Visit note: dancing robot Bluetooth speaker

The buyer supplies gifts that a large phone manufacturer bundles with its handsets. Terms are reopened every year and the character changes with them, so one body has to serve several faces. They expect 100,000 a year.

They want a palm-sized, square-headed figure that stands on two legs, plays music from a phone and sways from leg to leg while it plays. It also takes calls. The arms are posed by hand, at least 90° forward and back, and stay put.

- Size, standing with arms down: within 75 wide, 45 deep, 105 mm high. Mass up to 90 g.
- Each leg swings through at least 25° in all, at one to two full sways a second.
- It stands on an 8° slope wherever the legs stop.
- At least 1 W into the loudspeaker. Two hours of music at moderate volume, one hour with dancing. Charged within two hours.
- It charges from the micro-USB lead in the phone box. That plug can push with 35 N.
- The face is a flat area of at least 40 x 35 mm for the printed character, which is known only days before shipping. The face must therefore go on last.
- Handling: 50 N down on the head, 50 N up when it is pulled by the head, 20 N outward on a hand, and 20 N sideways on a foot. People will grab a foot while it dances, and it must dance again afterwards.
- Indoor use on desks and shelves. No water.

The maker is a small-plastics moulder with its own electronics line. Its presses take tools with two side slides at most. Assembly is by hand at benches with screwdrivers, so parts should go in along straight lines.

---

**What the sway asks for**

Two legs must swing 25° each, and the body has to shift its weight without falling. I hang each leg on a post that runs front to back, 8 mm either side of the middle and 29 mm above the table. One leg goes out while the other comes in. The inner edge of each sole is an arc of 7 mm radius, so the feet roll as the body rocks about 6° each way. The lines of contact stay 25 mm apart throughout.

This stance keeps the figure upright without ballast, which the 90 g limit would not welcome. The centre of mass lies about 57 mm up and some 1 mm off the middle, because the cell stands to one side. The nearest line of contact is then never less than about 10.5 mm away sideways. That gives arctan(10.5/56.5) = 10.5°.

A motor for each leg would give freer dancing. But one gear train with its motor is 26 mm wide and the torso is about 32 mm wide inside, so a second does not fit. One motor therefore turns a crank, and a yoke joins a 10 mm lever on each leg. A throw of 2.7 mm gives arcsin(2.7/10) = 15.7° each way, 31° in all. Bearing and pin play adds up to a little over 0.5 mm each way at the lever. On the table the weight pushes the outer leg farther out, so the play costs no travel there; held in the air, the legs may keep only about 25°.

The torque needed is small. A foot carries some 0.4 N at most 8.4 mm outside its hip: 3.4 N·mm, or 0.34 N at the lever and 0.9 N·mm at the crank, plus friction.

**From 12,000 rpm to a slow dance**

A small brushed can motor, 12 x 10 x 15 mm, runs at 12,000 rpm. I need about 100. Spur stages of 8:20 alone would take five of them to reach 98:1. A single-start worm on a 20-tooth wheel gives 20:1 at once, and stages of 8:18 and 8:20 bring it to 112.5:1. The crank turns at 107 rpm unloaded. At an assumed 32% efficiency it has 0.25 x 112.5 x 0.32 = 9 N·mm at the motor's rated torque.

Motor and worm lying across the torso would need 25 mm at shoulder height, and the shoulder pegs leave 24. So the motor stands upright and reaches into a walled well in the head.

The worm's lead angle is 4.8°, so it holds the legs wherever they stop. It also locks them against a hand. 20 N on a foot puts 20 x 27.5/10 = 55 N on the yoke and 149 N·mm on the crank. At the output gear that is 30 N on one tooth: 30/(3.25 x 0.5 x 0.26) = 71 MPa, above acetal's 65 or so. Cutting the motor's current does not help, since the hand does the work.

So the output gear runs loose on the crankshaft, and a spring presses its six ramped dogs into those of a hub. The spring gives 12.4 N fitted and 15.8 N at the dogs' 0.5 mm lift. With greased dogs the slip torque is 15.8 x 2.43 x tan 49° = 44 N·mm, and friction at the spring seat and the teeth brings it to an estimated 56. That is 7.5 N at the foot and 27 MPa in the tooth. A stalled motor behind its fuse gives about 35, so the clutch stays quiet in a dance. A shunt lets the radio see a stall and stop the motor after half a second.

Worm and idler are PA6, while wheel and output gear are acetal, so unlike plastics rub at every mesh. The case is acetal, and the crankshaft runs straight in its bores. Crank and clutch hub are pressed on knurls of a steel shaft, headed from 2.5 mm wire because its collar can be upset without turning.

**A head full of neighbours**

A loudspeaker in the torso could be 22 mm across at most, and one behind the face would put holes through the print. The head takes a 36 mm driver firing backward through a grille. A bulkhead closes off the air behind it. The slot for the leads is filled with hot melt, and a bead of elastic glue seals the grille panel. Ribs on the bulkhead bear on the magnet, so the two grille screws clamp the driver on its gasket.

Two hours of music from a 350 mAh pouch cell allows 175 mA on average. Radio, amplifier and starting motor together draw 1.05 A, or 1.55 A at a crest on a full cell, and the cell, its leads and its plug bear 2 A. The cell stands in a moulded cradle behind the bulkhead. The board sits in front of it with charging socket, two side switches and four plug sockets, all with different plugs. No lead crosses a moving joint.

The face is a flush plate, 47.8 x 41.3 mm, which snaps behind two edges of the board as the last step. A suction cup pulls it off for service.

**Shells that open front to back**

At 100,000 a year every plastic piece is injection moulded. The visible ones are ABS, with walls of about 1.5 mm in torso and head. The torso parts in the plane of the shoulders, so its halves trap the arms' 5 mm pegs and need no shoulder fastener. An O-ring squeezed from 1.5 to 1.2 mm behind the wall gives the friction; a tight plastic fit would vary with every shot. The sleeve needs one slide for its side openings and one for its floor, the face plate two for its latches, and each leg two for its hip bores.

Assembly starts with the front torso half on its face. Legs, yoke, finished gearbox and arms all go in from behind, then the rear half with two screws. The head sleeve comes down over the motor and takes three screws. Buttons, board, cell, grille with driver, plugs, hot melt and face follow. There are twelve tapping screws in all.

**Check against the visit note**

- Size: met, 67 x 40.6 x 93 mm; about 94 mm high if it stops at full tilt.
- Mass: estimated 68 g. Even 10 g more in the mouldings stays under 90. To be weighed.
- Swing: met, 31° on the table; about 25° in the air with all play against it, which leaves no margin: the throw must grow if that counts too. Rate: met at 3.7 V, 1.8 sways a second unloaded and about 1.4 at rated torque. A full cell gives 1.8 x 4.2/3.7 = 2.0 unloaded, right at the limit; if the loaded drive reaches it, the radio must pulse the motor.
- Slope: about 10.5° sideways at the ends of travel. Fore and aft I estimate 10°, to be tested.
- Loudspeaker power: 3.7²/(2 x 4) = 1.7 W before losses, so met on paper.
- Running time: two hours, and 350/(175 + 120) = 1.2 h with dancing, if moderate volume draws no more than 175 mA, radio included. To be tested.
- Charging: 350/300 = 1.2 h plus the taper at the end. To be tested.
- Calls: microphone and call button are there; voice quality is to be tested.
- Printed face: met, 47.8 x 41.3 mm against 40 x 35, one plate for every character, and it goes on last. The print has to allow for the microphone's 1 mm pinhole.
- Arms: met, 100° forward and 102° back before the hand meets the head. To stay put, even a 5 g arm needs only 0.05 x 17.6 = 0.9 N·mm; the O-ring's friction is to be measured.
- 50 N on the head: met. At the end of travel the splayed leg carries 30 N, 8.4 mm outside its hip. That puts about 26 N on the yoke, under half of what a pushed foot does. The hip post sees about 24 MPa, where ABS bears some 40.
- 50 N pull: about 12 N on each front screw, 12/(2 x 1.6) = 4 MPa in the front tab, and 26 N on the rear screw. Screws and tabs bear that; the 1.5 mm deck under the rear tab is to be tested.
- Charging plug, 35 N: met, 12 N on each board boss, 3.3 mm high, about 9 MPa.
- 20 N on a foot: the clutch protects the teeth. At the crank's dead centres it cannot slip, and 59 N goes straight into the crank pin at 44 MPa. The hip post then takes 79 N in all, about 69 N of it at the front ear. I estimate up to 35 MPa at its root, close to what ABS bears. The 2 mm peg that locates the gear case at the front takes most of the 59 N too: up to 59 x 1/0.79 = 75 MPa, above acetal's 65. So this load is missed as drawn. Peg and boss must become thicker and the post's rib wider; then both are to be tested.
- 20 N on a hand: not shown yet. 20 x 17.6 = 352 N·mm on a 4 mm peg would be 56 MPa, too much for ABS, so the peg is 5 mm thick: 352/12.3 = 29 MPa. Its flange is 7.2 mm across and passes the gear case by about 0.3 mm. The arm's root leans on the torso and takes a share; I would still test this before cutting the tool. First the peg's sharp corner at the arm, which the sum leaves out, needs a radius and a notch factor.
- Tooling and benches: met, two slides at most, and nearly every part goes in along a straight line.

I accept some things knowingly. The legs stop in mid stride, since nothing senses the crank. They keep their own pace, not the music's. Changing the cell means slitting the glue bead. The drive is greased but not sealed against dust.

design.py (build123d, millimetres) builds the pieces and their assembly, and ends with product, the parts list, where each made piece names the folder of its shop programs. Its other words: bodies: what moves as one, the first standing still; joins: how the copies of a body hold; joints: a tree, each at 0 in the pose drawn; stops: copies that meet at the end of a range; loops: pins that close a linkage; couples: gears, screws, belts and cables; followers: pushed along until they touch; springs: their two ends; cables: drawn only; order: each copy with the way it comes from, and how far; show: about six seconds of the product at work; along: threaded on before the wire is fixed; in_place: wound, tied or threaded where it sits; yearly: how many are made in a year; spec: the ratings, loads, sizes and flows of such a product; drives: what moves each axis. Part 1 of 2:

FILE: design.py
import functools
import math
from bisect import bisect
from itertools import accumulate

from build123d import *


def tan(angle):
    return math.tan(math.radians(angle))


def polar(radius, angle):
    return radius * math.cos(math.radians(angle)), radius * math.sin(math.radians(angle))


# The face looks toward -y, and the robot's left is +x. A size that ends in _Y is a place along y; a pair is from and to.
DRAFT, BOSS_DRAFT = 1.0, 0.6
LEAD_IN = 0.3
INSIDE_R = 0.5  # in the corners of moulded rooms
END_PLAY = 0.1  # of each running gear, a side

# Tapping screws for plastics: diameter, length, head diameter, head height, pilot hole, clearance hole
TORSO_SCREW = (2, 8, 3.8, 1.66, 1.6, 2.3)
NECK_SCREW = (2, 6, 3.8, 1.66, 1.6, 2.3)
SMALL_SCREW = (1.7, 5, 3.2, 1.41, 1.35, 1.9)  # gear case, board and grille

# Torso, about the middle of the hip line
HIP_HEIGHT = 29
HIP_X = 8  # the legs swing on the posts of the two torso screws
TORSO_LOW, TORSO_HIGH = -5, 20.6
TORSO_HALF_W, TORSO_LEAN, TORSO_DRAFT = 18.6, 6, 1.2
BELLY, BELLY_Z, BELLY_R = 17.8, 2.5, 100
TORSO_CORNER, TORSO_LOW_EDGE, TORSO_TOP_EDGE = 7.2, 1.5, 0.8
TORSO_WALL = 1.5
CROTCH, OPENING_HALF_L, OPENING_R, OPENING_EDGE = 3.5, 12.3, 2.5, 0.5
HIP_ROOM = 10.75  # from the middle to the faces that hold a leg's ears
POST_D, POST_END_Y, POST_DRAFT, POST_PILOT_DEPTH = 4.6, 11.5, 0.55, 8
POST_SOCKET_D, POST_RIB_W, RIB = 4.25, 7.4, 1.0
SCREW_BOSS_D, SCREW_SEAT_Y = 6.4, 13.2
RECESS_D = 4.1
KEEL_TOP = -1.7  # ribs on the floor that hold the gear case
GUIDE_W, GUIDE_Z, GUIDE_PLAY = 5.4, 0.55, 0.1  # the yoke's tail slides on this rib, which keeps it off the legs' ears
TAB_Z, TAB_W, TAB_H, TAB_LAP = 5, 1.3, 1.5, 1.5  # ribs that line up the side walls
NECK_W, NECK_Y, NECK_TOP = 16, (-13.2, -11.6), 27.3  # tab that the head is screwed to
NECK_SCREW_X, NECK_SCREW_Z = 5.2, 24.8
REAR_TAB_X, REAR_TAB_W, REAR_TAB_Y = 2.1, 4.4, (6.4, 10.9)  # behind the motor: it bears the back of the head and takes the third screw

# Left leg, about its hip and hanging plumb: x points outward
SPLAY = 15
# depth under the hip, front, back, inner side, outer side, fullness of the section
LEG_ROWS = [(0, -10.4, 10.4, -4.9, 4.9, 6), (3.4, -10.4, 10.3, -4.9, 4.9, 6), (5.2, -10.6, 9.3, -4.9, 4.9, 6), (8, -11.6, 7.1, -4.9, 4.9, 6),
            (10.8, -12.7, 5, -4.9, 4.9, 6), (12.2, -13, 4.4, -4.9, 4.9, 6), (13.7, -12.5, 4.8, -4.9, 4.9, 6), (17.2, -10.5, 7, -4.9, 4.9, 6),
            (20.6, -8.6, 9.2, -4.9, 4.9, 6), (22, -8.3, 10.1, -4.9, 4.9, 6), (23, -9.2, 10.7, -5, 5, 5.5), (23.6, -11.8, 11.2, -5.3, 5.3, 4.5),
            (24.4, -13.6, 11.9, -6, 6, 4), (25.6, -14.9, 13, -6.7, 6.7, 3.8), (26.8, -15.5, 14, -6.9, 7.1, 3.8), (27.9, -15.6, 14.6, -6.7, 7.2, 3.8),
            (29, -15.3, 14.3, -5.4, 7, 3.8), (29.6, -14.4, 13.4, -3.2, 6, 3.8)]
LEG_L = 29.5
ROCKER_AT, ROCKER_R, ROCKER_ARC = (-1.2, -22.45), 7, (3, 28)  # the sole's inner edge, which rolls on the table and is straight from toe to heel
# the two hollows of the inner side, as (y, z), with the knee's rib between them
THIGH_HOLLOW = [(-8.9, 2), (-8.9, -4.8), (-11.4, -11.6), (3, -11.6), (8.9, -3), (8.9, 2)]
SHIN_HOLLOW = [(-11.4, -12.6), (-6.8, -20.8), (-6.8, -26.2), (9.4, -26.2), (8.5, -22.4), (3, -12.6)]
HOLLOW_X, HOLLOW_R, HOLLOW_EDGE = (-7.5, 3.3), 0.8, 0.4
EAR_R, REAR_EAR_R, EAR_Y = 4.7, 3.05, (8.6, 10.6)
EAR_BORES = (4.7, 4.3)  # front and rear, on the tapered post
LEVER, LEVER_R = 10, 2.9  # upright when the leg is splayed as drawn

# Left arm, about the point where the shoulder's axis leaves the torso
SHOULDER_Z = 12.5
SHOULDER_X = TORSO_HALF_W - (SHOULDER_Z - TORSO_LOW) * tan(TORSO_LEAN)
HAND_X, HAND_Z, HAND_R, HAND_H, HAND_T = 10.3, -17.6, 6.4, 6.3, 6.8
# height, inner edge, outer edge, half thickness
ARM_ROWS = [(7.5, -14, -2.4, 3.9), (3, -9.3, 3.2, 4), (-1.5, -4.6, 7.5, 4.05), (-5.1, -1.1, 10.2, 4.1), (-8.8, 2, 12.4, 4.2),
            (-11.3, 3.7, 13.9, 4.5), (-13.3, 4.4, 15, 5.3), (-15.5, 4.3, 16.1, 6.3)]
ARM_ROWS += [(HAND_Z - HAND_H * down, HAND_X - HAND_R * out, HAND_X + HAND_R * out, HAND_T * out) for out, down in (polar(1, a) for a in (0, 18, 36, 54, 70, 84))]
CLAW = [(3.4, -22.8), (6.2, -20.7), (7.5, -18.3), (8.1, -16), (10.1, -15), (12, -16), (12.4, -18.2), (11, -20.6), (8.6, -21.9), (6.3, -23.4), (4, -25)]
CLAW_FLARE, CLAW_EDGE = 0.5, 0.9
ARM_SLOT = [(1.9, 1), (7.4, -5.6), (10.9, -12), (8.1, -13.5), (5.2, -8), (2.2, -3.6)]  # outer arc, then inner arc
ARM_SLOT_FLOOR, ARM_SLOT_R, ARM_SLOT_EDGE = -1.8, 1.0, 0.4
ARM_GAP = 0.2
ARM_RANGE = (-102, 100)  # back and forward, until the hand meets the head
PEG_D, PEG_BORE, THRUST_D, FLANGE_D, FLANGE_T = 5, 5.2, 7, 7.2, 1.3  # the right arm's flange passes the gear case's ear by 0.3
SHOULDER_WALL, SHOULDER_PAD_Z, SHOULDER_PAD_X = 2.2, (7.4, 16.8), 12  # the torso's wall is thicker round the peg
RING_CORD, RING_ROOM = 1.5, 1.2  # O-ring 5 x 1.5, squeezed a fifth between flange and wall

# Gearbox, about the crankshaft
CRANK_Z = 5.5
WORM_FORM, SPUR_FORM = (0.4, 20), (0.5, 25)  # module and pressure angle
PINION_TEETH, OUTPUT_TEETH, IDLER_TEETH, WHEEL_TEETH = 8, 20, 18, 20
SHIFT, PINION_ADDENDUM = 0.3, 0.8
PINION_DEDENDUM, GEAR_DEDENDUM, WHEEL_DEDENDUM = 1.35, 1.2, 1.4  # in modules, to the bottom of a round root
PINION_THIN, GEAR_THIN, WHEEL_THIN, WORM_THIN = 0.07, 0.06, 0.04, 0.09  # backlash
WORM_MODULE = WORM_FORM[0]
WORM_PITCH_D, WORM_LEAD, WORM_Z = 4.8, math.pi * WORM_MODULE, (3.6, 11.7)  # one start, 4.8 degrees: it holds the pose
CLOSE_UP = 0.1  # half the play of two bearings, by which the tooth forces part the gears
OUTPUT_CENTRES, IDLER_CENTRES = (SPUR_FORM[0] * (PINION_TEETH + count) / 2 - CLOSE_UP for count in (OUTPUT_TEETH, IDLER_TEETH))
WHEEL_REACH, WHEEL_ANGLE = 7.2, 85  # from the crank: the boss of the wheel's pin clears the output gear's teeth by 0.4
IDLER_ANGLE = WHEEL_ANGLE + math.degrees(math.acos((OUTPUT_CENTRES**2 + WHEEL_REACH**2 - IDLER_CENTRES**2) / (2 * OUTPUT_CENTRES * WHEEL_REACH)))
IDLER_AT, WHEEL_AT = polar(OUTPUT_CENTRES, IDLER_ANGLE), polar(WHEEL_REACH, WHEEL_ANGLE)
WORM_X = WHEEL_AT[0] + (WORM_MODULE * WHEEL_TEETH + WORM_PITCH_D) / 2
OUTPUT_RATIO, IDLER_RATIO = OUTPUT_TEETH / PINION_TEETH, IDLER_TEETH / PINION_TEETH
RATIO = WHEEL_TEETH * IDLER_RATIO * OUTPUT_RATIO
WHEEL_Y, WHEEL_END_Y = (-1, 0.7), 3.1
WHEEL_NOSE_D, WHEEL_NOSE_L = 2.9, 0.3  # a plain end on the wheel's pinion keeps its teeth off those of the output gear, which pass behind them
IDLER_Y, IDLER_END_Y = (0.95, 2.75), 7.1
OUTPUT_Y, OUTPUT_END_Y = (3.35, 6.6), 7.5
GEAR_HUB_D, KNURL_HUB_D = 3.4, 5
PIN_D, PIN_L, PIN_START_Y = 1.2, 12, -3.2  # ISO 2338
PIN_SEAT_D, GEAR_BORE = 1.25, 1.35  # the pins lie captive in blind holes of both case halves
SHAFT_D, SHAFT_Y, SHAFT_BORE = 2.5, (-5.1, 15.6), 2.7
PIN_SEAT_SINK, OUTPUT_SINK = 0.7, 0.5  # countersinks in the case and the output gear, in which the stubs of the gates turn freely
KNURL_BORE = 2.42  # 0.2 under the knurls' crests; the knurls are drawn plain at their mean diameter
COLLAR_D, COLLAR_Y, COLLAR_EDGE = 3.4, (0.6, OUTPUT_Y[0]), 0.1  # upset from the wire; the clutch hub is pressed home against it
# Slip clutch: the output gear is loose on the shaft, and a spring presses its ramped dogs into those of the hub in its pocket.
# A forced leg lifts the gear, and the greased dogs click over
CLUTCH_D, CLUTCH_Y, CLUTCH_BOSS_D, OUTPUT_BORE = 5.6, (OUTPUT_Y[0], 4.85), 3.8, 2.65
DOGS, DOG_H, DOG_RAMP, DOG_LIFT = 6, 0.6, 15, 0.5  # each flank rises over so many degrees of the turn; the dogs overlap by the lift
CLUTCH_END_Y, CLUTCH_TRAVEL = CLUTCH_Y[1] + DOG_H, 0.75  # the gear meets the case after that travel
SPRING_WIRE, SPRING_D, SPRING_COILS, SPRING_FREE, SPRING_FITTED = 0.6, 4.4, 3.5, 6.8, 5
WASHER_BORE, WASHER_D, WASHER_T = 2.7, 5, 0.5  # ISO 7092
CLIP_BORE, CLIP_D, CLIP_T, CLIP_MOUTH, GROOVE_W = 2, 5, 0.4, 1.7, 0.5  # E-clip and its groove, JIS B 2805 size 2
WASHER_Y = OUTPUT_END_Y + SPRING_FITTED
CLIP_Y = WASHER_Y + WASHER_T
GROOVE_Y = (CLIP_Y + CLIP_T - GROOVE_W, CLIP_Y + CLIP_T)
THROW, CRANK_R, CRANK_PIN_D = 2.7, 4.3, 2.6
CRANK_DISC_Y, CRANK_GAP = (-6, -4), 0.25  # pressed home on the shaft's end, the crank stands so far off the case, and ends the shaft's float
SWING = math.degrees(math.asin(THROW / LEVER))
YOKE_Y, YOKE_BAR_W, YOKE_RIM, YOKE_PIN_D, YOKE_PIN_L = (-8.4, -6.2), 5.6, 1.8, 3.2, 2.4
RUNNING = 0.2  # clearance of moulded pins
CASE_WALL, CASE_FRONT_Y, CASE_REAR_Y = 1.0, -1.4, OUTPUT_Y[1] + CLUTCH_TRAVEL
OUTPUT_WALL = 0.9  # so that the case goes in between the legs' rear ears
OUTPUT_ROOM_D, IDLER_ROOM_D, WHEEL_ROOM_D, WORM_ROOM_R, WORM_ROOM_Z = 11.4, 10.5, 9.5, 3.15, (2.9, 11.95)
CASE_EARS, CASE_EAR_D, CASE_EAR_T, CASE_BOSS_END_Y = [(-10.2, 11.4), (10.6, -0.8)], 3.8, 1.4, -5.8
CASE_PEG_D, CASE_PEG_L, PIN_BOSS_D, BEARING_D = 2, 2, 3, 4.6
DOME_ROOM_D, DOME_ROOT_R, DOME_END_Y, BEARING_END_Y = 6, 0.3, GROOVE_Y[1] + 0.5, SHAFT_Y[1] + 0.2  # the dome over the clutch's spring carries the rear bearing
CASE_FOOT_W, CASE_FOOT_Z, CASE_FOOT_T = 4, -8.4, 1.2
CRADLE_H, STRAP_W, CLAW_REACH = 8, 5, 2.4
SEAT = 0.15  # round what is only located

# Brushed can motor of the N20 size, standing on its front face
MOTOR_D, MOTOR_FLATS, MOTOR_L, MOTOR_Z = 12, 10, 15, 13.1
MOTOR_BOSS_D, MOTOR_BOSS_H, MOTOR_SHAFT_D, MOTOR_SHAFT_L = 4, 0.8, 1, 7.5
MOTOR_TAG_X, MOTOR_TAG_H, MOTOR_PLAY = 4.2, 1.5, 0.08
WORM_BORE = 0.92  # 0.2 under the crests of the motor's knurl, which is drawn plain
MOTOR_RPM, MOTOR_RATED, MOTOR_STALL = 12000, 0.00025, 0.0012  # N m

# Head, about the middle of its outline at the face
HEAD_W, HEAD_H, HEAD_D, HEAD_R = 50, 43.5, 40.6, 7.5
HEAD_Z = 42.25  # over the hips
HEAD_TAPER, CHIN_TAPER = 0.7, 0.4  # from the face to the back; the underside has draft too
RIM, RIM_EDGE, PANEL_T, PANEL_GAP = 1.0, 0.5, 1.5, 0.12
HEAD_WALL, HEAD_REAR_WALL = 1.6, 1.5
FACE_Y, BACK_Y = -HEAD_D / 2, HEAD_D / 2
BACK_Z = (CHIN_TAPER - HEAD_TAPER) / 2
BULKHEAD_Y = (-7.8, -6.5)  # behind it lies the driver's closed room
# The motor stands in a well that is walled off from that room, and opens downward and, for its leads, to the board
WELL_GAP, WELL_WALL, WELL_TOP, WELL_BACK_Y, POCKET_WALL = 0.3, 1.0, -6.2, (7, 5.5), 1.5  # its back leans in from floor to roof
MOTOR_SLOT_X, MOTOR_SLOT_H = (1.6, 12.7), 2.6
# The leads of cell and driver pass the bulkhead in a slot that takes their plugs and is then filled with hot melt
WIRE_SLOT_AT, WIRE_SLOT_L, WIRE_SLOT_W, SEAL_LAP = (19.3, 4.9), 10.6, 2.6, 0.8
# The face snaps behind the board's upper and lower edges, so it fits one way only. A suction cup pulls it off with about 20 N
LATCH_X, LATCH_W, LATCH_T, LATCH_TIP_Y, LATCH_LEAD = (-4, 12.5), 6, 1.2, -8.5, 0.5
BARB, BARB_RAMP, LATCH_GAP = 0.6, 70, 0.1
SLIDE_RAMP_L = 34  # a shallow ramp at each latch's foot is the draft for the slide that makes its barb
PILOT_X, PILOT_W, PILOT_H, PILOT_LEAD = 3, 2, 3.2, 0.9  # four ribs that steer the face into its rebate
GRILLE_SCREWS, GRILLE_POST_D = [(19, 15), (-16, -17.6)], 4  # driven from the front, through the bulkhead
CONTROL_Y, CONTROL_L, CONTROL_W, CONTROL_FLOOR_X = -13.4, 26.2, 5.4, -24.4
USB_SLOT, USB_SLOT_R = (3.1, 8.2), 1.0  # for USB micro-B
LAMP_Z, LAMP_HOLE_D = -5.7, 1.0
BUTTON_Z, BUTTON_D, BUTTON_TOP_X, BUTTON_EDGE, BUTTON_DISH = 9.8, 4.4, -25.5, 0.4, 0.15
BUTTON_SEAT_X, BUTTON_FLANGE_D, BUTTON_FLANGE_T, BUTTON_NOSE_D, BUTTON_NOSE_L = -23.22, 5.6, 0.9, 2, 0.9
MIC_AT, MIC_HOLE_D = (-12, -15.5), 1.0
MIC_D, MIC_H, MIC_CLOTH_D, MIC_PITCH = 4, 1.5, 2.6, 1.7
BOOT_D, BOOT_H, BOOT_FLOOR, BOOT_SQUEEZE = 6, 2.6, 1.0, 0.2
GRILLE_PITCH, GRILLE_COLUMNS, GRILLE_ROWS, GRILLE_HOLES = 3, 11, 7, (2, 1.7, 1.4)  # middle, next ring, edge

# Driver, 36 mm, about the front of its gasket
DRIVER_D, DRIVER_DEPTH, DRIVER_GASKET_W, DRIVER_GASKET_T = 36, 11, 1.8, 1.0
BASKET_D, BASKET_DEPTH, BASKET_T, CUP_D, DRIVER_TAG_X = 24, 5, 0.5, 18, 2.5
DRIVER_SEAT_D, DRIVER_STEP_D, DRIVER_STEP, DRIVER_RING_D, DRIVER_RING_H = 36.3, 34, 1.1, 38.7, 3.2
GASKET_SQUEEZE, STOP_L, STOP_TOP = 0.3, 5.5, 4  # a T of ribs on the bulkhead bears on the magnet and clamps the driver on its gasket
DRIVER_LEDGE_Y = BACK_Y - PANEL_T - DRIVER_STEP
DRIVER_Y = DRIVER_LEDGE_Y + GASKET_SQUEEZE

# Pouch cell 702030, upright behind the bulkhead
CELL_T, CELL_W, CELL_L, CELL_GUARD_L, CELL_GUARD_T = 7, 20, 31.5, 4.5, 3.6
CELL_AT = (-11.9, 1.4)
PAD_W, PAD_L, PAD_T, PAD_R = 16, 22, 1, 1
FENCE_T, FENCE_TOP, SHELF_X, SHELF_GAP = 1.1, 10, (-19.5, -9), 0.15  # its cradle: a fence at its side, and a shelf that keeps the grille's post off it

# Board, parts toward the face; places as (x, z) of the head
BOARD_T, BOARD_Y = 1.0, -11.1
BOARD_X, BOARD_Z, BOARD_R = (-21.1, 16.4), (-14, 16.3), 1
TONGUE_X, TONGUE_W = -23.1, 10.6
BOARD_SCREWS, BOARD_RESTS, BOARD_BOSS_D, BOARD_REST_D = [(-10.5, 13.8), (-13.5, -10.8), (13.3, -11.3)], [(13, 4.6), (-1, 6)], 3.6, 2
USB_X, USB_SHELL, USB_MOUTH, USB_L, USB_OVERHANG = -20.35, (7.5, 2.5), (6.9, 1.85), 5, 3.45  # USB micro-B receptacle
SWITCH_BODY, SWITCH_PLUNGER, SWITCH_TRAVEL = (4.5, 2.56, 3.3), (2, 0.84, 1.2), 0.2
SWITCH_FRONT = 1.2  # from the middle of its pads
BUTTON_FREE = 0.3  # before it meets the plunger, so that no scatter holds a switch shut
BUTTON_TRAVEL = BUTTON_FREE + SWITCH_TRAVEL
SWITCH_X = BUTTON_SEAT_X + BUTTON_FLANGE_T + BUTTON_NOSE_L + BUTTON_FREE + SWITCH_PLUNGER[1] + SWITCH_FRONT
# All four plugs are pushed down on to the board, and no two are alike.
PLUG_PITCH, SOCKET_H, SOCKET_BACK, SOCKET_MOUTH, SOCKET_SIDE, SOCKET_FLOOR, PLUG_TOP = 1.2, 1.4, 2, 2.5, 0.9, 0.3, 1.6  # Molex Pico-EZmate
MIC_PLUG_PITCH, MIC_SOCKET_BODY, MIC_PLUG_IN, MIC_PLUG_TOP = 0.8, (3.8, 2, 2.6), 2, 3.9  # JST SUR
PLUG_GRIP = 0.03  # friction lock of the plugs
CELL_POLES, DRIVER_POLES, MOTOR_POLES = 3, 2, 4
SOCKET_X = 12.8
CELL_SOCKET_Z, DRIVER_SOCKET_Z, MOTOR_SOCKET_Z, MIC_SOCKET_AT = 7.6, 1.7, -4.8, (-4.6, 11.8)
WIRE_D, MIC_WIRE_D = 0.8, 0.4


class Round(BasePartObject):
    """A boss, pin or hole along y: d across at y0, and narrower by its draft at y1."""

    def __init__(self, d, y0, y1, draft=0.0, mode=Mode.ADD):
        plane, length = Plane((0, y0, 0), x_dir=(1, 0, 0), z_dir=(0, y1 - y0, 0)), abs(y1 - y0)
        solid = Solid.make_cone(d / 2, d / 2 - length * tan(draft), length, plane) if draft else Solid.make_cylinder(d / 2, length, plane)
        super().__init__(part=solid, mode=mode)


class Bore(BasePartObject):
    """A hole along y with a lead-in at its mouth y0."""

    def __init__(self, d, y0, y1, draft=0.0, lead=LEAD_IN, mode=Mode.SUBTRACT):
        way, r = math.copysign(1, y1 - y0), d / 2
        outline = [(0, y0), (r + lead, y0), (r, y0 + way * lead), (r - abs(y1 - y0) * tan(draft), y1), (0, y1)]
        super().__init__(part=Solid.revolve(Face(Wire.make_polygon(outline)), 360, Axis.Y), mode=mode)


class Peg(BasePartObject):
    """A pin along y with a lead-in at its tip y1."""

    def __init__(self, d, y0, y1, draft=0.0, lead=LEAD_IN, mode=Mode.ADD):
        way, tip = math.copysign(1, y1 - y0), d / 2 - abs(y1 - y0) * tan(draft)
        outline = [(0, y0), (d / 2, y0), (tip, y1 - way * lead), (tip - lead, y1), (0, y1)]
        super().__init__(part=Solid.revolve(Face(Wire.make_polygon(outline)), 360, Axis.Y), mode=mode)


def across(y):
    """The plane for a sketch in (x, z); a positive extrusion runs toward the face."""
    return Plane.XZ.offset(-y)


def spots(*places):
    return Locations(*[(x, 0, z) for x, z in places])


def oval(a, b, fullness, count):
    """A section with half axes a and b; fullness 2 is an ellipse, 6 nearly a rectangle."""
    fine = [Vector(*(math.copysign(abs(v) ** (2 / fullness), v) * half for v, half in zip(polar(1, k / 2), (a, b)))) for k in range(721)]
    run = [0, *accumulate((q - p).length for p, q in zip(fine, fine[1:]))]
    marks = [(bisect(run, s := run[-1] * k / count) - 1, s) for k in range(count)]
    points = [fine[i] + (fine[i + 1] - fine[i]) * ((s - run[i]) / (run[i + 1] - run[i])) for i, s in marks]
    return Face(Wire([Edge.make_spline(points, periodic=True, parameters=list(range(count + 1)))]))


def even(rows, count):
    """Rows at even steps, on curves through the given ones that never overshoot them."""
    steps = [math.dist(a[:5], b[:5]) for a, b in zip(rows, rows[1:])]
    rates = [[(v - u) / h for u, v in zip(a, b)] for a, b, h in zip(rows, rows[1:], steps)]
    slopes = [rates[0], *([2 * p * q / (p + q) if p * q > 0 else 0 for p, q in zip(a, b)] for a, b in zip(rates, rates[1:])), rates[-1]]
    out = []
    for i in range(count):
        s, k = i * sum(steps) / (count - 1), 0
        while k < len(steps) - 1 and s > steps[k]:
            s, k = s - steps[k], k + 1
        t, h = s / steps[k], steps[k]
        out.append([(1 + 2 * t) * (1 - t) ** 2 * a + t * (1 - t) ** 2 * h * p + t * t * (3 - 2 * t) * b + t * t * (t - 1) * h * q
                    for a, b, p, q in zip(rows[k], rows[k + 1], slopes[k], slopes[k + 1])])
    return out


# ---------------------------------------------------------------- head


def head_section(y, inset=0.0):
    part = (y - FACE_Y) / HEAD_D
    with BuildSketch(across(y)) as section:
        with Locations((0, BACK_Z * part)):
            RectangleRounded(HEAD_W - 2 * HEAD_TAPER * part - 2 * inset, HEAD_H - (HEAD_TAPER + CHIN_TAPER) * part - 2 * inset, HEAD_R - inset)
    return section.sketch


def head_rooms():
    """The board's room in front of the bulkhead and the driver's behind it, with the panels' rebates."""
    with BuildPart() as rooms:
        loft([head_section(FACE_Y, HEAD_WALL), head_section(BULKHEAD_Y[0], HEAD_WALL)])
        extrude(head_section(BACK_Y, HEAD_REAR_WALL), amount=BACK_Y - BULKHEAD_Y[1], taper=BOSS_DRAFT)
        extrude(head_section(FACE_Y, RIM), amount=-PANEL_T)
        extrude(head_section(BACK_Y, RIM), amount=PANEL_T)
    return rooms.part


def control_openings(reach=5):
    """The recess in the right side, with the holes of buttons, socket and lamps."""
    side = Plane.YZ.offset(CONTROL_FLOOR_X).shift_origin((CONTROL_FLOOR_X, CONTROL_Y, 0))
    with BuildPart() as openings:
        with BuildSketch(side):
            SlotOverall(CONTROL_L, CONTROL_W, rotation=90)
        extrude(amount=-reach)
        with BuildSketch(side):
            RectangleRounded(*USB_SLOT, USB_SLOT_R)
            with Locations((0, BUTTON_Z), (0, -BUTTON_Z)):
                Circle((BUTTON_D + RUNNING) / 2)
            with Locations((0, LAMP_Z)):
                Circle(LAMP_HOLE_D / 2)
        extrude(amount=HEAD_WALL)
    return openings.part


TOWER_R, TOWER_HALF = MOTOR_D / 2 + MOTOR_PLAY + CASE_WALL, MOTOR_FLATS / 2 + MOTOR_PLAY + CASE_WALL
WELL_X = (WORM_X - TOWER_R - WELL_GAP, WORM_X + TOWER_R + WELL_GAP)
POCKET_TOP, POCKET_HALF = NECK_TOP - HEAD_Z, REAR_TAB_W / 2 + SEAT
MOTOR_LEAD_Z = WELL_TOP - MOTOR_SLOT_H / 2
FLOOR_Z = -HEAD_H / 2


def spanned(plane, u, v):
    """A rectangle in that plane, from and to along both its axes."""
    with BuildSketch(plane) as outline:
        with Locations((u[0], v[0])):
            Rectangle(u[1] - u[0], v[1] - v[0], align=Align.MIN)
    return outline.sketch


def well_section(z):
    """The well's room at height z, drafted from its roof down."""
    part, draft = (z - FLOOR_Z) / (WELL_TOP - FLOOR_Z), (WELL_TOP - z) * tan(BOSS_DRAFT)
    back = WELL_BACK_Y[0] + (WELL_BACK_Y[1] - WELL_BACK_Y[0]) * part
    return spanned(Plane.XY.offset(z), (WELL_X[0] - draft, WELL_X[1] + draft), (BULKHEAD_Y[1] - draft, back))


def neck_openings(reach=5):
    """What opens in the head's floor: the neck tab's window, the motor's well, and behind it the rear tab's pocket"""
    with BuildPart() as window:
        extrude(spanned(Plane.XY.offset(FLOOR_Z + 2.6), (-NECK_W / 2 - SEAT, NECK_W / 2 + SEAT), (NECK_Y[0] - 2 * SEAT, NECK_Y[1])), amount=-reach)
        add(head_rooms(), mode=Mode.SUBTRACT)
    with BuildPart() as openings:
        loft([well_section(FLOOR_Z + 2.6 - reach), well_section(WELL_TOP)])
        pocket = spanned(Plane.XY.offset(POCKET_TOP), (REAR_TAB_X - POCKET_HALF, REAR_TAB_X + POCKET_HALF), (0, REAR_TAB_Y[1]))
        extrude(pocket, amount=FLOOR_Z + 2.6 - reach - POCKET_TOP, taper=-BOSS_DRAFT)
        add(window.part)
    return openings.part


def rear_ribs():
    """What stands on the bulkhead in the driver's room: well, pocket, the cell's cradle and the magnet's stop"""
    root, cell_back, magnet = across(BULKHEAD_Y[1]), BULKHEAD_Y[1] + PAD_T + CELL_T, DRIVER_Y - DRIVER_DEPTH
    wall, foot = WELL_WALL + 0.2, FLOOR_Z + 1
    left, shelf = WELL_X[0] - wall, CELL_AT[1] - CELL_L / 2 - SHELF_GAP

    with BuildPart() as cradle:
        for u, v, end in (((left, left + FENCE_T), (WELL_TOP, FENCE_TOP), cell_back), (SHELF_X, (shelf - FENCE_T, shelf), cell_back)):
            extrude(spanned(root, u, v), amount=BULKHEAD_Y[1] - end, taper=POST_DRAFT)
        for tip in cradle.faces().group_by(Axis.Y)[-1]:
            chamfer(tip.edges(), LEAD_IN)
    with BuildPart() as ribs:
        extrude(spanned(root, (left, WELL_X[1] + wall), (foot, WELL_TOP + wall)), amount=BULKHEAD_Y[1] - REAR_TAB_Y[1], taper=BOSS_DRAFT)
        with BuildSketch(Plane.YZ):
            lean = (WELL_BACK_Y[1] - WELL_BACK_Y[0]) / (WELL_TOP - FLOOR_Z)
            Polygon((WELL_BACK_Y[0] + WELL_WALL, FLOOR_Z), (BACK_Y, FLOOR_Z), (BACK_Y, 0), (WELL_BACK_Y[0] + WELL_WALL - lean * FLOOR_Z, 0), align=None)
        extrude(amount=HEAD_W, both=True, mode=Mode.SUBTRACT)
        pocket = spanned(root, (left, REAR_TAB_X + POCKET_HALF + wall), (foot, POCKET_TOP + wall))
        extrude(pocket, amount=BULKHEAD_Y[1] - REAR_TAB_Y[1] - POCKET_WALL, taper=BOSS_DRAFT)
        with BuildSketch(root):
            add(spanned(Plane.XY, (left, left + wall), (WELL_TOP, STOP_TOP)))
            add(spanned(Plane.XY, (left, left + STOP_L), (BACK_Z - wall / 2, BACK_Z + wall / 2)))
        extrude(amount=BULKHEAD_Y[1] - magnet, taper=BOSS_DRAFT)
        add(cradle.part)
    return ribs.part


def make_head_sleeve():
    screw_z = NECK_SCREW_Z - HEAD_Z
    neck_screws = [(side * NECK_SCREW_X, screw_z) for side in (1, -1)]
    with BuildPart() as sleeve:
        loft([head_section(FACE_Y), head_section(BACK_Y)])
        fillet(sleeve.faces().filter_by(Axis.Y).edges(), RIM_EDGE)
        add(head_rooms(), mode=Mode.SUBTRACT)
        add(control_openings(), mode=Mode.SUBTRACT)
        add(rear_ribs())
        add(neck_openings(), mode=Mode.SUBTRACT)
        with BuildSketch(across(BULKHEAD_Y[0])):  # bosses for the neck screws, standing on the floor
            with Locations(*neck_screws):
                Circle(NECK_SCREW[0])
                Rectangle(2 * NECK_SCREW[0], 3.3, align=(Align.CENTER, Align.MAX))
        extrude(amount=BULKHEAD_Y[0] - NECK_Y[1], taper=DRAFT)
        with spots(*neck_screws):
            Bore(NECK_SCREW[4], NECK_Y[1], BULKHEAD_Y[1], BOSS_DRAFT)
        with spots((REAR_TAB_X, screw_z)):
            Round(NECK_SCREW[5], REAR_TAB_Y[1] + POCKET_WALL, REAR_TAB_Y[1], mode=Mode.SUBTRACT)
        with spots(*BOARD_SCREWS):
            Round(BOARD_BOSS_D, BULKHEAD_Y[0], BOARD_Y, DRAFT)
            Bore(SMALL_SCREW[4], BOARD_Y, BULKHEAD_Y[1], BOSS_DRAFT)
        with spots(*BOARD_RESTS):
            Round(BOARD_REST_D, BULKHEAD_Y[0], BOARD_Y, DRAFT)
        with BuildSketch(across(BULKHEAD_Y[1])):
            with Locations(WIRE_SLOT_AT):
                SlotOverall(WIRE_SLOT_L, WIRE_SLOT_W, rotation=90)
            with Locations((sum(MOTOR_SLOT_X) / 2, MOTOR_LEAD_Z)):
                RectangleRounded(MOTOR_SLOT_X[1] - MOTOR_SLOT_X[0], MOTOR_SLOT_H, INSIDE_R)
            with Locations(*GRILLE_SCREWS):
                Circle(SMALL_SCREW[5] / 2)
        extrude(amount=BULKHEAD_Y[1] - BULKHEAD_Y[0], mode=Mode.SUBTRACT)
    return sleeve.part


def panel(y):
    """A flush panel for the rebate in the head's end at y."""
    with BuildPart() as plate:
        extrude(head_section(y, RIM + PANEL_GAP), amount=math.copysign(PANEL_T, y))
        chamfer(plate.faces().sort_by(Axis.Y)[-1 if y > 0 else 0].edges(), 0.1)
    return plate.part


LATCHES = [Pos(LATCH_X[0], 0, BOARD_Z[1]), Pos(LATCH_X[1], 0, BOARD_Z[0]) * Rot(0, 180, 0)]
BARB_Y = BOARD_Y + BARB / tan(BARB_RAMP)


def latch_lane():
    """The width of a latch, drafted toward its tip, right across the face."""
    root = FACE_Y + PANEL_T
    with BuildPart() as lane:
        extrude(spanned(across(root), (-LATCH_W / 2, LATCH_W / 2), (-2 * HEAD_H, HEAD_H)), amount=root - LATCH_TIP_Y, taper=BOSS_DRAFT)
    return lane.part


def latch():
    """About the board's edge. The barb's ramp bears on the board's back corner."""
    root, outer = FACE_Y + PANEL_T, LATCH_GAP + LATCH_T
    with BuildPart() as arm:
        with BuildSketch(Plane.YZ):
            Polygon((root, outer), (LATCH_TIP_Y, outer - (LATCH_TIP_Y - root) * tan(BOSS_DRAFT)), (LATCH_TIP_Y, LATCH_LEAD), (BARB_Y + 0.2, -BARB), (BARB_Y, -BARB),
                    (BOARD_Y - LATCH_GAP / tan(BARB_RAMP), LATCH_GAP), (root + SLIDE_RAMP_L * tan(BOSS_DRAFT), LATCH_GAP), (root, LATCH_GAP - SLIDE_RAMP_L), align=None)
        extrude(amount=LATCH_W, both=True)
        add(latch_lane(), mode=Mode.INTERSECT)
    return arm.part


def pilot():
    """A rib about the sleeve's inner wall, which lies toward +z"""
    root = FACE_Y + PANEL_T
    with BuildPart() as rib:
        with BuildSketch(Plane.YZ):
            Polygon((root, -LATCH_GAP), (root + PANEL_T, -LATCH_GAP - PANEL_T * tan(DRAFT)), (root + PILOT_H, -LATCH_GAP - PILOT_LEAD),
                    (root + PILOT_H, PILOT_H * tan(DRAFT) - PILOT_W), (root, -PILOT_W), align=None)
        extrude(amount=RIB / 2, both=True)
    return rib.part


def make_face_plate():
    inside, wall_x, wall_z = FACE_Y + PANEL_T, HEAD_W / 2 - HEAD_WALL, HEAD_H / 2 - HEAD_WALL
    with BuildPart() as plate:
        add(panel(FACE_Y))
        add([place * latch() for place in LATCHES])
        add([Pos(x, 0, z) * Rot(0, turn, 0) * pilot() for x, z, turn in ((PILOT_X, wall_z, 0), (wall_x, 0, 90), (PILOT_X, -wall_z, 180), (-wall_x, 0, 270))])
        with spots(MIC_AT):
            Round(BOOT_D + 2 * RIB, inside, inside + BOOT_H, DRAFT)  # pocket for the microphone's boot
            Bore(BOOT_D - BOOT_SQUEEZE, inside + BOOT_H, inside)
            Round(MIC_HOLE_D, inside, FACE_Y, mode=Mode.SUBTRACT)
    return plate.part


def grille_holes():
    """Each hole as (x, z, diameter): they grow smaller toward the edge, and the corners have none."""
    wide, high = GRILLE_COLUMNS // 2, GRILLE_ROWS // 2
    for i in range(-wide, wide + 1):
        for k in range(-high, high + 1):
            ring = max(abs(i) - 2, 0) + (abs(k) == high)
            if (abs(i), abs(k)) != (wide, high):
                yield i * GRILLE_PITCH, BACK_Z + k * GRILLE_PITCH, GRILLE_HOLES[min(ring, 2)]


def make_grille_panel():
    inside = BACK_Y - PANEL_T
    with BuildPart() as plate:
        add(panel(BACK_Y))
        with spots(*GRILLE_SCREWS):
            Round(GRILLE_POST_D, inside, BULKHEAD_Y[1], POST_DRAFT)
            Bore(SMALL_SCREW[4], BULKHEAD_Y[1], BULKHEAD_Y[1] + SMALL_SCREW[1], BOSS_DRAFT, lead=0.2)
        with spots((0, BACK_Z)):  # the driver's seat
            Round(DRIVER_RING_D, inside, inside - DRIVER_RING_H, DRAFT)
            Bore(DRIVER_SEAT_D, inside - DRIVER_RING_H, DRIVER_LEDGE_Y)
            Round(DRIVER_STEP_D, DRIVER_LEDGE_Y, inside, mode=Mode.SUBTRACT)
        with BuildSketch(across(BACK_Y)):
            for x, z, d in grille_holes():
                with Locations((x, z)):
                    Circle(d / 2)
        extrude(amount=PANEL_T, mode=Mode.SUBTRACT)
    return plate.part


def make_button():
    """About the face of its flange that bears on the wall; it is pushed along +x."""
    top, back = BUTTON_TOP_X - BUTTON_SEAT_X, BUTTON_FLANGE_T + BUTTON_NOSE_L
    with BuildPart() as button:
        with BuildSketch() as outline:
            Polygon((top + BUTTON_DISH, 0), (back, 0), (back, BUTTON_NOSE_D / 2), (BUTTON_FLANGE_T, BUTTON_NOSE_D / 2), (BUTTON_FLANGE_T, BUTTON_FLANGE_D / 2),
                    (0, BUTTON_FLANGE_D / 2), (0, BUTTON_D / 2), (top, BUTTON_D / 2), (top, BUTTON_D / 2 - 0.6), (top + BUTTON_DISH, BUTTON_D / 2 - 0.9), align=None)
            fillet(outline.vertices().sort_by_distance((top, BUTTON_D / 2, 0))[0], BUTTON_EDGE)
        revolve(axis=Axis.X)
    return button.part


def make_microphone_boot():
    """About its front, which seals on the face plate"""
    with BuildPart() as boot:
        Peg(BOOT_D, BOOT_H, 0)
        Round(MIC_D - BOOT_SQUEEZE, BOOT_H, BOOT_FLOOR, mode=Mode.SUBTRACT)
        Round(MIC_CLOTH_D + 0.2, BOOT_FLOOR, 0, mode=Mode.SUBTRACT)
    return boot.part


def make_cell_pad():
    """Foam tape, adhesive on both sides"""
    with BuildPart() as pad:
        with BuildSketch():
            RectangleRounded(PAD_W, PAD_L, PAD_R)
        extrude(amount=PAD_T)
    return pad.part


def board_outline():
    """Corners of the board, anticlockwise, with the tongue that carries the charging socket."""
    (left, right), (low, high) = BOARD_X, BOARD_Z
    return [(left, low), (right, low), (right, high), (left, high), (left, TONGUE_W / 2), (TONGUE_X, TONGUE_W / 2), (TONGUE_X, -TONGUE_W / 2), (left, -TONGUE_W / 2)]


def board_face():
    with BuildSketch() as outline:
        Polygon(*board_outline(), align=None)
        fillet(outline.vertices().filter_by(lambda v: abs(v.Y) > TONGUE_W), BOARD_R)
        fillet(outline.vertices().filter_by(lambda v: abs(v.Y) < TONGUE_W), 0.6)
    return outline.sketch


def make_board():
    with BuildPart() as board:
        extrude(board_face(), amount=BOARD_T)
        with Locations(*BOARD_SCREWS):
            Hole(SMALL_SCREW[5] / 2)
    return board.part


# ---------------------------------------------------------------- torso


def side_x(z, inset=0.0):
    """Half the torso's width at height z, at the seam."""
    return TORSO_HALF_W - (z - TORSO_LOW) * tan(TORSO_LEAN) - inset * math.hypot(1, tan(TORSO_LEAN))


@functools.cache
def torso_body(side, inset=0.0):
    """The solid half in front of the seam (side -1) or behind it (1); with an inset, its room."""
    low, high = TORSO_LOW + inset, TORSO_HIGH - inset
    with BuildPart() as body:
        with BuildSketch(across(0)):
            Polygon((-side_x(low, inset), low), (side_x(low, inset), low), (side_x(high, inset), high), (-side_x(high, inset), high), align=None)
        extrude(amount=BELLY + 1, taper=TORSO_DRAFT)
        with BuildSketch(Plane.YZ):
            with Locations((BELLY_R - BELLY, BELLY_Z)):
                Circle(BELLY_R - inset)
        extrude(amount=HEAD_W, both=True, mode=Mode.INTERSECT)
        fillet(body.edges().filter_by(lambda e: e.center().Y < -BELLY * 0.7 and abs(e.center().X) > HIP_X), TORSO_CORNER - inset)
        for end, radius in ((0, TORSO_LOW_EDGE), (-1, TORSO_TOP_EDGE)):
            fillet(body.faces().sort_by(Axis.Z)[end].edges().filter_by(lambda e: e.center().Y < -1), max(radius - inset, INSIDE_R))
    return body.part if side < 0 else body.part.mirror(Plane.XZ)


SHOULDER = Plane((SHOULDER_X, 0, SHOULDER_Z), x_dir=(0, 1, 0), z_dir=(1, 0, tan(TORSO_LEAN)))


def leg_opening(wider=0.0, longer=0.0):
    """The left leg's notch in the front half's floor."""
    low, high, inner, wall = TORSO_LOW - 1, TORSO_LOW + TORSO_WALL + 1, CROTCH / 2 - wider, TORSO_WALL - wider
    with BuildPart() as opening:
        with BuildSketch(across(0)):
            Polygon((inner, low), (side_x(low, wall), low), (side_x(high, wall), high), (inner, high), align=None)
        extrude(amount=OPENING_HALF_L + longer, taper=TORSO_DRAFT)
        fillet(opening.faces().sort_by(Axis.Y)[0].edges().filter_by(lambda e: e.length < HIP_X), OPENING_R)
    return opening.part


@functools.cache
def torso_openings(side):
    """The notches of a half for legs, shoulder pegs and motor."""
    with BuildPart() as openings:
        add(leg_opening())
        with Locations(SHOULDER.offset(-TORSO_WALL / 2)):
            Cylinder(PEG_BORE / 2, TORSO_WALL + 2)
        mirror(about=Plane.YZ)
        with BuildSketch(Plane.XY.offset(TORSO_HIGH - TORSO_WALL - 0.5)):
            with Locations((WORM_X, 0)):
                Circle(TOWER_R + SEAT)
                Rectangle(2 * MOTOR_D, 2 * (TOWER_HALF + SEAT), mode=Mode.INTERSECT)
        extrude(amount=TORSO_WALL + 1)
    return openings.part if side < 0 else openings.part.mirror(Plane.XZ)


def neck_relief(side, high=TORSO_HIGH + 1):
    """The deck falls from the neck tab (side -1) or the rear tab (1) toward the seam, for draft"""
    y = NECK_Y[1] if side < 0 else REAR_TAB_Y[0]
    with BuildPart() as relief:
        with BuildSketch(Plane.YZ):
            Polygon((y, TORSO_HIGH - 0.3), (0, TORSO_HIGH - 0.45), (0, high), (y, high), align=None)
        extrude(amount=NECK_W / 2, both=True)
    return relief.part


def in_torso(place):
    """A place of the gearbox, in the torso's coordinates."""
    return place[0], place[1] + CRANK_Z


HIPS = [(HIP_X, 0), (-HIP_X, 0)]


def keel(side):
    with BuildPart() as rib:
        with BuildSketch(across(side * BELLY)):
            with Locations((0, KEEL_TOP + 0.2)):
                Rectangle(RIB + 0.3, KEEL_TOP - TORSO_LOW, align=(Align.CENTER, Align.MAX))
        extrude(amount=side * (BELLY - CASE_FOOT_T - END_PLAY), taper=POST_DRAFT)
    return rib.part


def shoulder_pads(side):
    low, high = SHOULDER_PAD_Z
    with BuildPart() as pads:
        with BuildSketch(across(side * BELLY)):
            with Locations((SHOULDER_PAD_X, low)):
                Rectangle(TORSO_HALF_W - SHOULDER_PAD_X, high - low, align=Align.MIN)
        extrude(amount=side * BELLY, taper=POST_DRAFT)
        mirror(about=Plane.YZ)
        add(torso_body(side, SHOULDER_WALL), mode=Mode.SUBTRACT)
        add(torso_body(side, TORSO_WALL / 2), mode=Mode.INTERSECT)
    return pads.part


def torso_shell(side):
    """What both halves share."""
    with BuildPart() as shell:
        add(torso_body(side))
        add(torso_body(side, TORSO_WALL), mode=Mode.SUBTRACT)
        add(shoulder_pads(side))
        add(torso_openings(side), mode=Mode.SUBTRACT)
        fillet(shell.edges(Select.NEW).filter_by(lambda e: e.center().Z < TORSO_LOW + TORSO_WALL / 3), OPENING_EDGE)
        add(neck_relief(side), mode=Mode.SUBTRACT)
    return shell.part


def make_torso_front():
    socket_x, socket_z = in_torso(CASE_EARS[0])
    with BuildPart() as inside:  # ribs and the gearbox's socket
        add(keel(-1))
        with BuildSketch(across(-BELLY)):  # the yoke's guide, a T on the keel
            with Locations((0, GUIDE_Z)):
                Rectangle(GUIDE_W, RIB + 0.1)
                Rectangle(RIB + 0.1, GUIDE_Z - KEEL_TOP + RIB, align=(Align.CENTER, Align.MAX))
        extrude(amount=-(BELLY + YOKE_Y[0] - GUIDE_PLAY), taper=POST_DRAFT)
        with BuildSketch(across(-BELLY)):
            with Locations(*HIPS):
                Rectangle(POST_RIB_W, RIB + 0.1)
        extrude(amount=HIP_ROOM - BELLY, taper=POST_DRAFT)
        with BuildSketch(across(-BELLY)):
            with Locations((socket_x, socket_z)):
                Circle(CASE_PEG_D + 0.2)
                Rectangle(2 * CASE_PEG_D + 0.4, 4, align=(Align.CENTER, Align.MIN))
        extrude(amount=-(BELLY + CASE_BOSS_END_Y - END_PLAY), taper=POST_DRAFT)
        with BuildSketch(across(-BELLY)):  # ribs that reach past the seam and line up the side walls
            for side in (1, -1):
                with Locations((side * side_x(TAB_Z, TORSO_WALL), TAB_Z)):
                    Rectangle(2 * TAB_H, TAB_W)
        extrude(amount=-(BELLY + TAB_LAP), taper=POST_DRAFT)
        for tip in inside.faces().group_by(Axis.Y)[-1]:
            chamfer(tip.edges(), 0.2)
        add(torso_body(-1, TORSO_WALL / 2) + torso_body(1, TORSO_WALL + SEAT / 2), mode=Mode.INTERSECT)
    with BuildPart() as front:
        add(torso_shell(-1))
        add(inside.part)
        with spots(*HIPS):
            Peg(POST_D, TORSO_WALL / 2 - BELLY, POST_END_Y, POST_DRAFT, lead=0.2)
            Bore(TORSO_SCREW[4], POST_END_Y, POST_END_Y - POST_PILOT_DEPTH, POST_DRAFT, lead=0.15)
        with spots((socket_x, socket_z)):
            Bore(CASE_PEG_D + SEAT, CASE_BOSS_END_Y - END_PLAY, -HIP_ROOM - 2, POST_DRAFT)
        with BuildSketch(across(NECK_Y[1])) as neck:
            with Locations((0, NECK_TOP)):
                Rectangle(NECK_W, NECK_TOP - TORSO_HIGH + 1, align=(Align.CENTER, Align.MAX))
            fillet(neck.vertices().group_by(Axis.Y)[-1], 2)
            with Locations((NECK_SCREW_X, NECK_SCREW_Z), (-NECK_SCREW_X, NECK_SCREW_Z)):
                Circle(NECK_SCREW[5] / 2, mode=Mode.SUBTRACT)
        extrude(amount=NECK_Y[1] - NECK_Y[0])
    return front.part

def make_torso_rear():
    sockets, socket_y = [in_torso(IDLER_AT), in_torso(WHEEL_AT)], CASE_REAR_Y + CASE_WALL + END_PLAY
    with BuildPart() as inside:  # screw bosses, rib and the gearbox's sockets
        add(keel(1))
        with BuildSketch(across(BELLY)):
            with Locations(*HIPS):
                Circle(SCREW_BOSS_D / 2 + 0.1)
                Rectangle(SCREW_BOSS_D + 0.2, -TORSO_LOW - 1, align=(Align.CENTER, Align.MAX))
        extrude(amount=BELLY - HIP_ROOM, taper=BOSS_DRAFT)
        with spots(*sockets):
            Round(PIN_BOSS_D + SEAT + 2 * RIB + 0.1, BELLY, socket_y, POST_DRAFT)
        add(torso_body(1, TORSO_WALL / 2), mode=Mode.INTERSECT)
    with BuildPart() as rear:
        add(torso_shell(1))
        add(inside.part)
        with spots(*sockets):
            Bore(PIN_BOSS_D + SEAT, socket_y, BELLY - TORSO_WALL - 0.5, POST_DRAFT)
        with spots(*HIPS):
            Bore(POST_SOCKET_D, HIP_ROOM, POST_END_Y)
            Round(TORSO_SCREW[5], POST_END_Y, SCREW_SEAT_Y, mode=Mode.SUBTRACT)
            Bore(RECESS_D, BELLY, SCREW_SEAT_Y, BOSS_DRAFT, lead=0.1)
        with BuildSketch(across(REAR_TAB_Y[1])) as tab:
            with Locations((REAR_TAB_X, NECK_TOP)):
                Rectangle(REAR_TAB_W, NECK_TOP - TORSO_HIGH + 1, align=(Align.CENTER, Align.MAX))
            fillet(tab.vertices().group_by(Axis.Y)[-1], 1.5)
        extrude(amount=REAR_TAB_Y[1] - REAR_TAB_Y[0])
        with spots((REAR_TAB_X, NECK_SCREW_Z)):
            Bore(NECK_SCREW[4], REAR_TAB_Y[1], REAR_TAB_Y[0], BOSS_DRAFT, lead=0.2)
    return rear.part


# ---------------------------------------------------------------- limbs

ARM_ROOT = Plane((0, 0, 0), x_dir=SHOULDER.x_dir, z_dir=SHOULDER.z_dir)


def claw_section(y, flare):
    """The opening of the claw, which widens toward both faces of the hand."""
    line = [Vector(x, y, z) for x, z in CLAW]
    ways = [(line[min(i + 1, len(line) - 1)] - line[max(i - 1, 0)]).normalized() for i in range(len(line))]
    points = [p + Vector(-way.Z, 0, way.X) * flare for p, way in zip(line, ways)]
    return Face(Wire([Edge.make_spline(points, parameters=list(range(len(points)))), Edge.make_line(points[-1], points[0])]))


@functools.cache
def make_left_arm():
    with BuildPart() as arm:
        loft([Pos((x0 + x1) / 2, 0, z) * Rot(0, 0, 90) * oval(t, (x1 - x0) / 2, 2, 16) for z, x0, x1, t in even(ARM_ROWS, 25)])
        with BuildSketch(Plane((0, 0, 0), x_dir=ARM_ROOT.z_dir, z_dir=ARM_ROOT.y_dir)):  # the root, drafted from its middle
            Polygon((ARM_GAP, 0), (ARM_GAP + 8 * tan(DRAFT), 8), (-20, 8), (-20, -8), (ARM_GAP + 8 * tan(DRAFT), -8), align=None)
        extrude(amount=12, both=True, mode=Mode.SUBTRACT)
        loft([claw_section(-HAND_T - 1, CLAW_FLARE), claw_section(0, 0), claw_section(HAND_T + 1, CLAW_FLARE)], mode=Mode.SUBTRACT)
        fillet(arm.faces().sort_by_distance((HAND_X, 0, CLAW[4][1] - 0.5))[0].edges(), CLAW_EDGE)
        with BuildSketch(across(HAND_T)) as slot:
            with BuildLine():
                ThreePointArc(*ARM_SLOT[:3])
                Line(*ARM_SLOT[2:4])
                ThreePointArc(*ARM_SLOT[3:])
                Line(ARM_SLOT[-1], ARM_SLOT[0])
            make_face()
            fillet(slot.vertices(), ARM_SLOT_R)
        extrude(amount=HAND_T - ARM_SLOT_FLOOR, dir=(0, -1, 0), taper=DRAFT, mode=Mode.SUBTRACT)
        fillet(arm.edges(Select.NEW), ARM_SLOT_EDGE)
        neck = -SHOULDER_WALL - RING_ROOM
        with BuildSketch(Plane((0, 0, 0), x_dir=ARM_ROOT.z_dir, z_dir=(0, -1, 0))):  # thrust face, peg and flange
            Polygon((neck - FLANGE_T, 0), (1, 0), (1, THRUST_D / 2), (0, THRUST_D / 2), (0, PEG_D / 2), (neck, PEG_D / 2), (neck, FLANGE_D / 2),
                    (neck - FLANGE_T + LEAD_IN, FLANGE_D / 2), (neck - FLANGE_T, FLANGE_D / 2 - LEAD_IN), align=None)
        revolve(axis=Axis((0, 0, 0), ARM_ROOT.z_dir))
    return arm.part


def make_right_arm():
    return mirror(make_left_arm(), about=Plane.YZ)


LEVER_END = polar(LEVER, 90 - SPLAY)


@functools.cache
def leg_hollows():
    with BuildPart() as hollows:
        for outline in (THIGH_HOLLOW, SHIN_HOLLOW):
            with BuildSketch(Plane.YZ.offset(HOLLOW_X[0])) as hollow:
                Polygon(*outline, align=None)
                fillet(hollow.vertices(), HOLLOW_R)
            extrude(amount=HOLLOW_X[1] - HOLLOW_X[0], taper=DRAFT)
        fillet(hollows.edges().group_by(Axis.X)[-1], INSIDE_R)
    return hollows.part


def between_ears():
    """The room over the hip line, between the ears."""
    half, length = -THIGH_HOLLOW[0][0], 16
    with BuildPart() as room:
        with BuildSketch(Plane.XY):
            Polygon((HOLLOW_X[0], -half), (HOLLOW_X[0] + length, -half + length * tan(DRAFT)), (HOLLOW_X[0] + length, half - length * tan(DRAFT)), (HOLLOW_X[0], half), align=None)
        extrude(amount=LEVER + EAR_R)
    return room.part


def ear_outline(y, lever):
    with BuildSketch(across(y)) as outline:
        Circle(EAR_R if lever else REAR_EAR_R)
        if lever:
            lean = math.degrees(math.asin((EAR_R - LEVER_R) / LEVER))
            sides = [(polar(EAR_R, a), tuple(map(sum, zip(LEVER_END, polar(LEVER_R, a))))) for a in (lean - SPLAY, 180 - lean - SPLAY)]
            Polygon(*sides[0], *sides[1][::-1], align=None)
            with Locations(LEVER_END):
                Circle(LEVER_R)
    return outline.sketch


@functools.cache
def make_left_leg():
    with BuildPart() as leg:
        loft([Pos((x0 + x1) / 2, (y0 + y1) / 2, -w) * Rot(0, 0, 180) * oval((x1 - x0) / 2, (y1 - y0) / 2, n, 32) for w, y0, y1, x0, x1, n in even(LEG_ROWS, 48)])
        with BuildSketch(across(0)):  # the rocker, and draft from the sole's middle
            start, middle, end = (Vector(ROCKER_AT) + Vector(polar(ROCKER_R, -90 - a)) for a in (ROCKER_ARC[0], SPLAY, ROCKER_ARC[1]))
            run_out = end + Vector(polar(ROCKER_R, 180 - ROCKER_ARC[1]))
            with BuildLine():
                ThreePointArc(start, middle, end)
                Polyline(end, run_out, (run_out.X, -LEG_L - 1), (HIP_X, -LEG_L - 1), (HIP_X, HIP_X * tan(DRAFT) - LEG_L), (0, -LEG_L), start)
            make_face()
        extrude(amount=BELLY, both=True, mode=Mode.SUBTRACT)
        extrude(ear_outline(-EAR_Y[0], lever=True), amount=EAR_Y[1] - EAR_Y[0])
        extrude(ear_outline(EAR_Y[1], lever=False), amount=EAR_Y[1] - EAR_Y[0])
        add(leg_hollows() + between_ears(), mode=Mode.SUBTRACT)
        fillet(leg.edges(Select.NEW).filter_by(lambda e: e.center().X < HOLLOW_X[0] / 2 and e.center().Z < -1), HOLLOW_EDGE)
        for side, bore in zip((-1, 1), EAR_BORES):
            Bore(bore, side * EAR_Y[1], side * (EAR_Y[0] - 1), lead=0.1)
        with spots(LEVER_END):
            Round(YOKE_PIN_D + RUNNING, -EAR_Y[1], 1 - EAR_Y[0], mode=Mode.SUBTRACT)
    return leg.part


def make_right_leg():
    return mirror(make_left_leg(), about=Plane.YZ)


# ---------------------------------------------------------------- drive


def teeth(y, form, count, shift, addendum, dedendum, thin):
    """The section of an involute gear with round roots, with a tooth on +x."""
    module, pressure_angle = form
    pitch = module * count / 2
    base, tip, root = pitch * math.cos(math.radians(pressure_angle)), pitch + module * (addendum + shift), pitch - module * (dedendum - shift)
    thickness = module * (math.pi / 2 + 2 * shift * tan(pressure_angle)) - thin

    def involute(r):
        return math.tan(angle := math.acos(min(base / r, 1))) - angle

    def flank(r, tooth, side):
        return polar(r, 360 * tooth / count + side * math.degrees(thickness / (2 * pitch) + involute(pitch) - involute(r)))

    radii = (base, base + 0.4 * (tip - base), tip)
    with BuildSketch(across(y)) as section:
        with BuildLine():
            for k in range(count):
                for side in (-1, 1):
                    ThreePointArc(*[flank(r, k, side) for r in radii])
                ThreePointArc(flank(tip, k, -1), polar(tip, 360 * k / count), flank(tip, k, 1))
                ThreePointArc(flank(base, k, 1), polar(root, 360 * (k + 0.5) / count), flank(base, k + 1, -1))
        make_face()
    return section.sketch


def pinion(y):
    return teeth(y, SPUR_FORM, PINION_TEETH, SHIFT, PINION_ADDENDUM, PINION_DEDENDUM, PINION_THIN)


def gear(y, count):
    return teeth(y, SPUR_FORM, count, -SHIFT, 1, GEAR_DEDENDUM, GEAR_THIN)


GEAR_START_Y = CASE_FRONT_Y + END_PLAY


def make_worm_wheel():
    teeth_end = WHEEL_END_Y - WHEEL_NOSE_L
    with BuildPart() as wheel:
        extrude(teeth(WHEEL_Y[1], WORM_FORM, WHEEL_TEETH, 0, 1, WHEEL_DEDENDUM, WHEEL_THIN), amount=WHEEL_Y[1] - WHEEL_Y[0], dir=(0, -1, 0))
        extrude(pinion(teeth_end), amount=teeth_end - WHEEL_Y[1], dir=(0, -1, 0))
        Round(WHEEL_NOSE_D, teeth_end, WHEEL_END_Y)
        Round(GEAR_HUB_D, WHEEL_Y[0], GEAR_START_Y)
        Round(GEAR_BORE, WHEEL_END_Y, GEAR_START_Y, mode=Mode.SUBTRACT)
    return wheel.part


def make_idler():
    with BuildPart() as idler:
        extrude(gear(IDLER_Y[1], IDLER_TEETH), amount=IDLER_Y[1] - IDLER_Y[0], dir=(0, -1, 0))
        extrude(pinion(IDLER_END_Y), amount=IDLER_END_Y - IDLER_Y[1], dir=(0, -1, 0))
        Round(GEAR_HUB_D, IDLER_Y[0], GEAR_START_Y, DRAFT)
        Round(GEAR_BORE, IDLER_END_Y, GEAR_START_Y, mode=Mode.SUBTRACT)
    return idler.part


def dogs(root_y, tip_y, inner_d, outer_d, turn):
    """A ring of clutch dogs. Their flanks are screw faces, which bear on their mates all through the lift."""
    top, near, far = 180 / DOGS - DOG_RAMP * DOG_LIFT / DOG_H, inner_d / 2 - 0.2, outer_d / 2 + 1
    with BuildPart() as ring:
        for k in range(DOGS):
            for y, half in ((root_y, top / 2 + DOG_RAMP), (tip_y, top / 2)):
                with BuildSketch(across(y)):
                    Polygon(*[polar(r, turn + 360 * k / DOGS + side * half) for r, side in ((near, -1), (far, -1), (far, 1), (near, 1))], align=None)
            loft(ruled=True)
        Round(outer_d, root_y, tip_y, mode=Mode.INTERSECT)
        Round(inner_d, root_y, tip_y, mode=Mode.SUBTRACT)
    return ring.part


def make_clutch_hub():
    with BuildPart() as hub:
        Round(CLUTCH_D, *CLUTCH_Y)
        Round(CLUTCH_BOSS_D, CLUTCH_Y[1], CLUTCH_END_Y)
        add(dogs(CLUTCH_Y[1], CLUTCH_END_Y, SHAFT_D, CLUTCH_D, 0))
        Bore(KNURL_BORE, CLUTCH_Y[0], CLUTCH_END_Y, lead=0.2)
    return hub.part
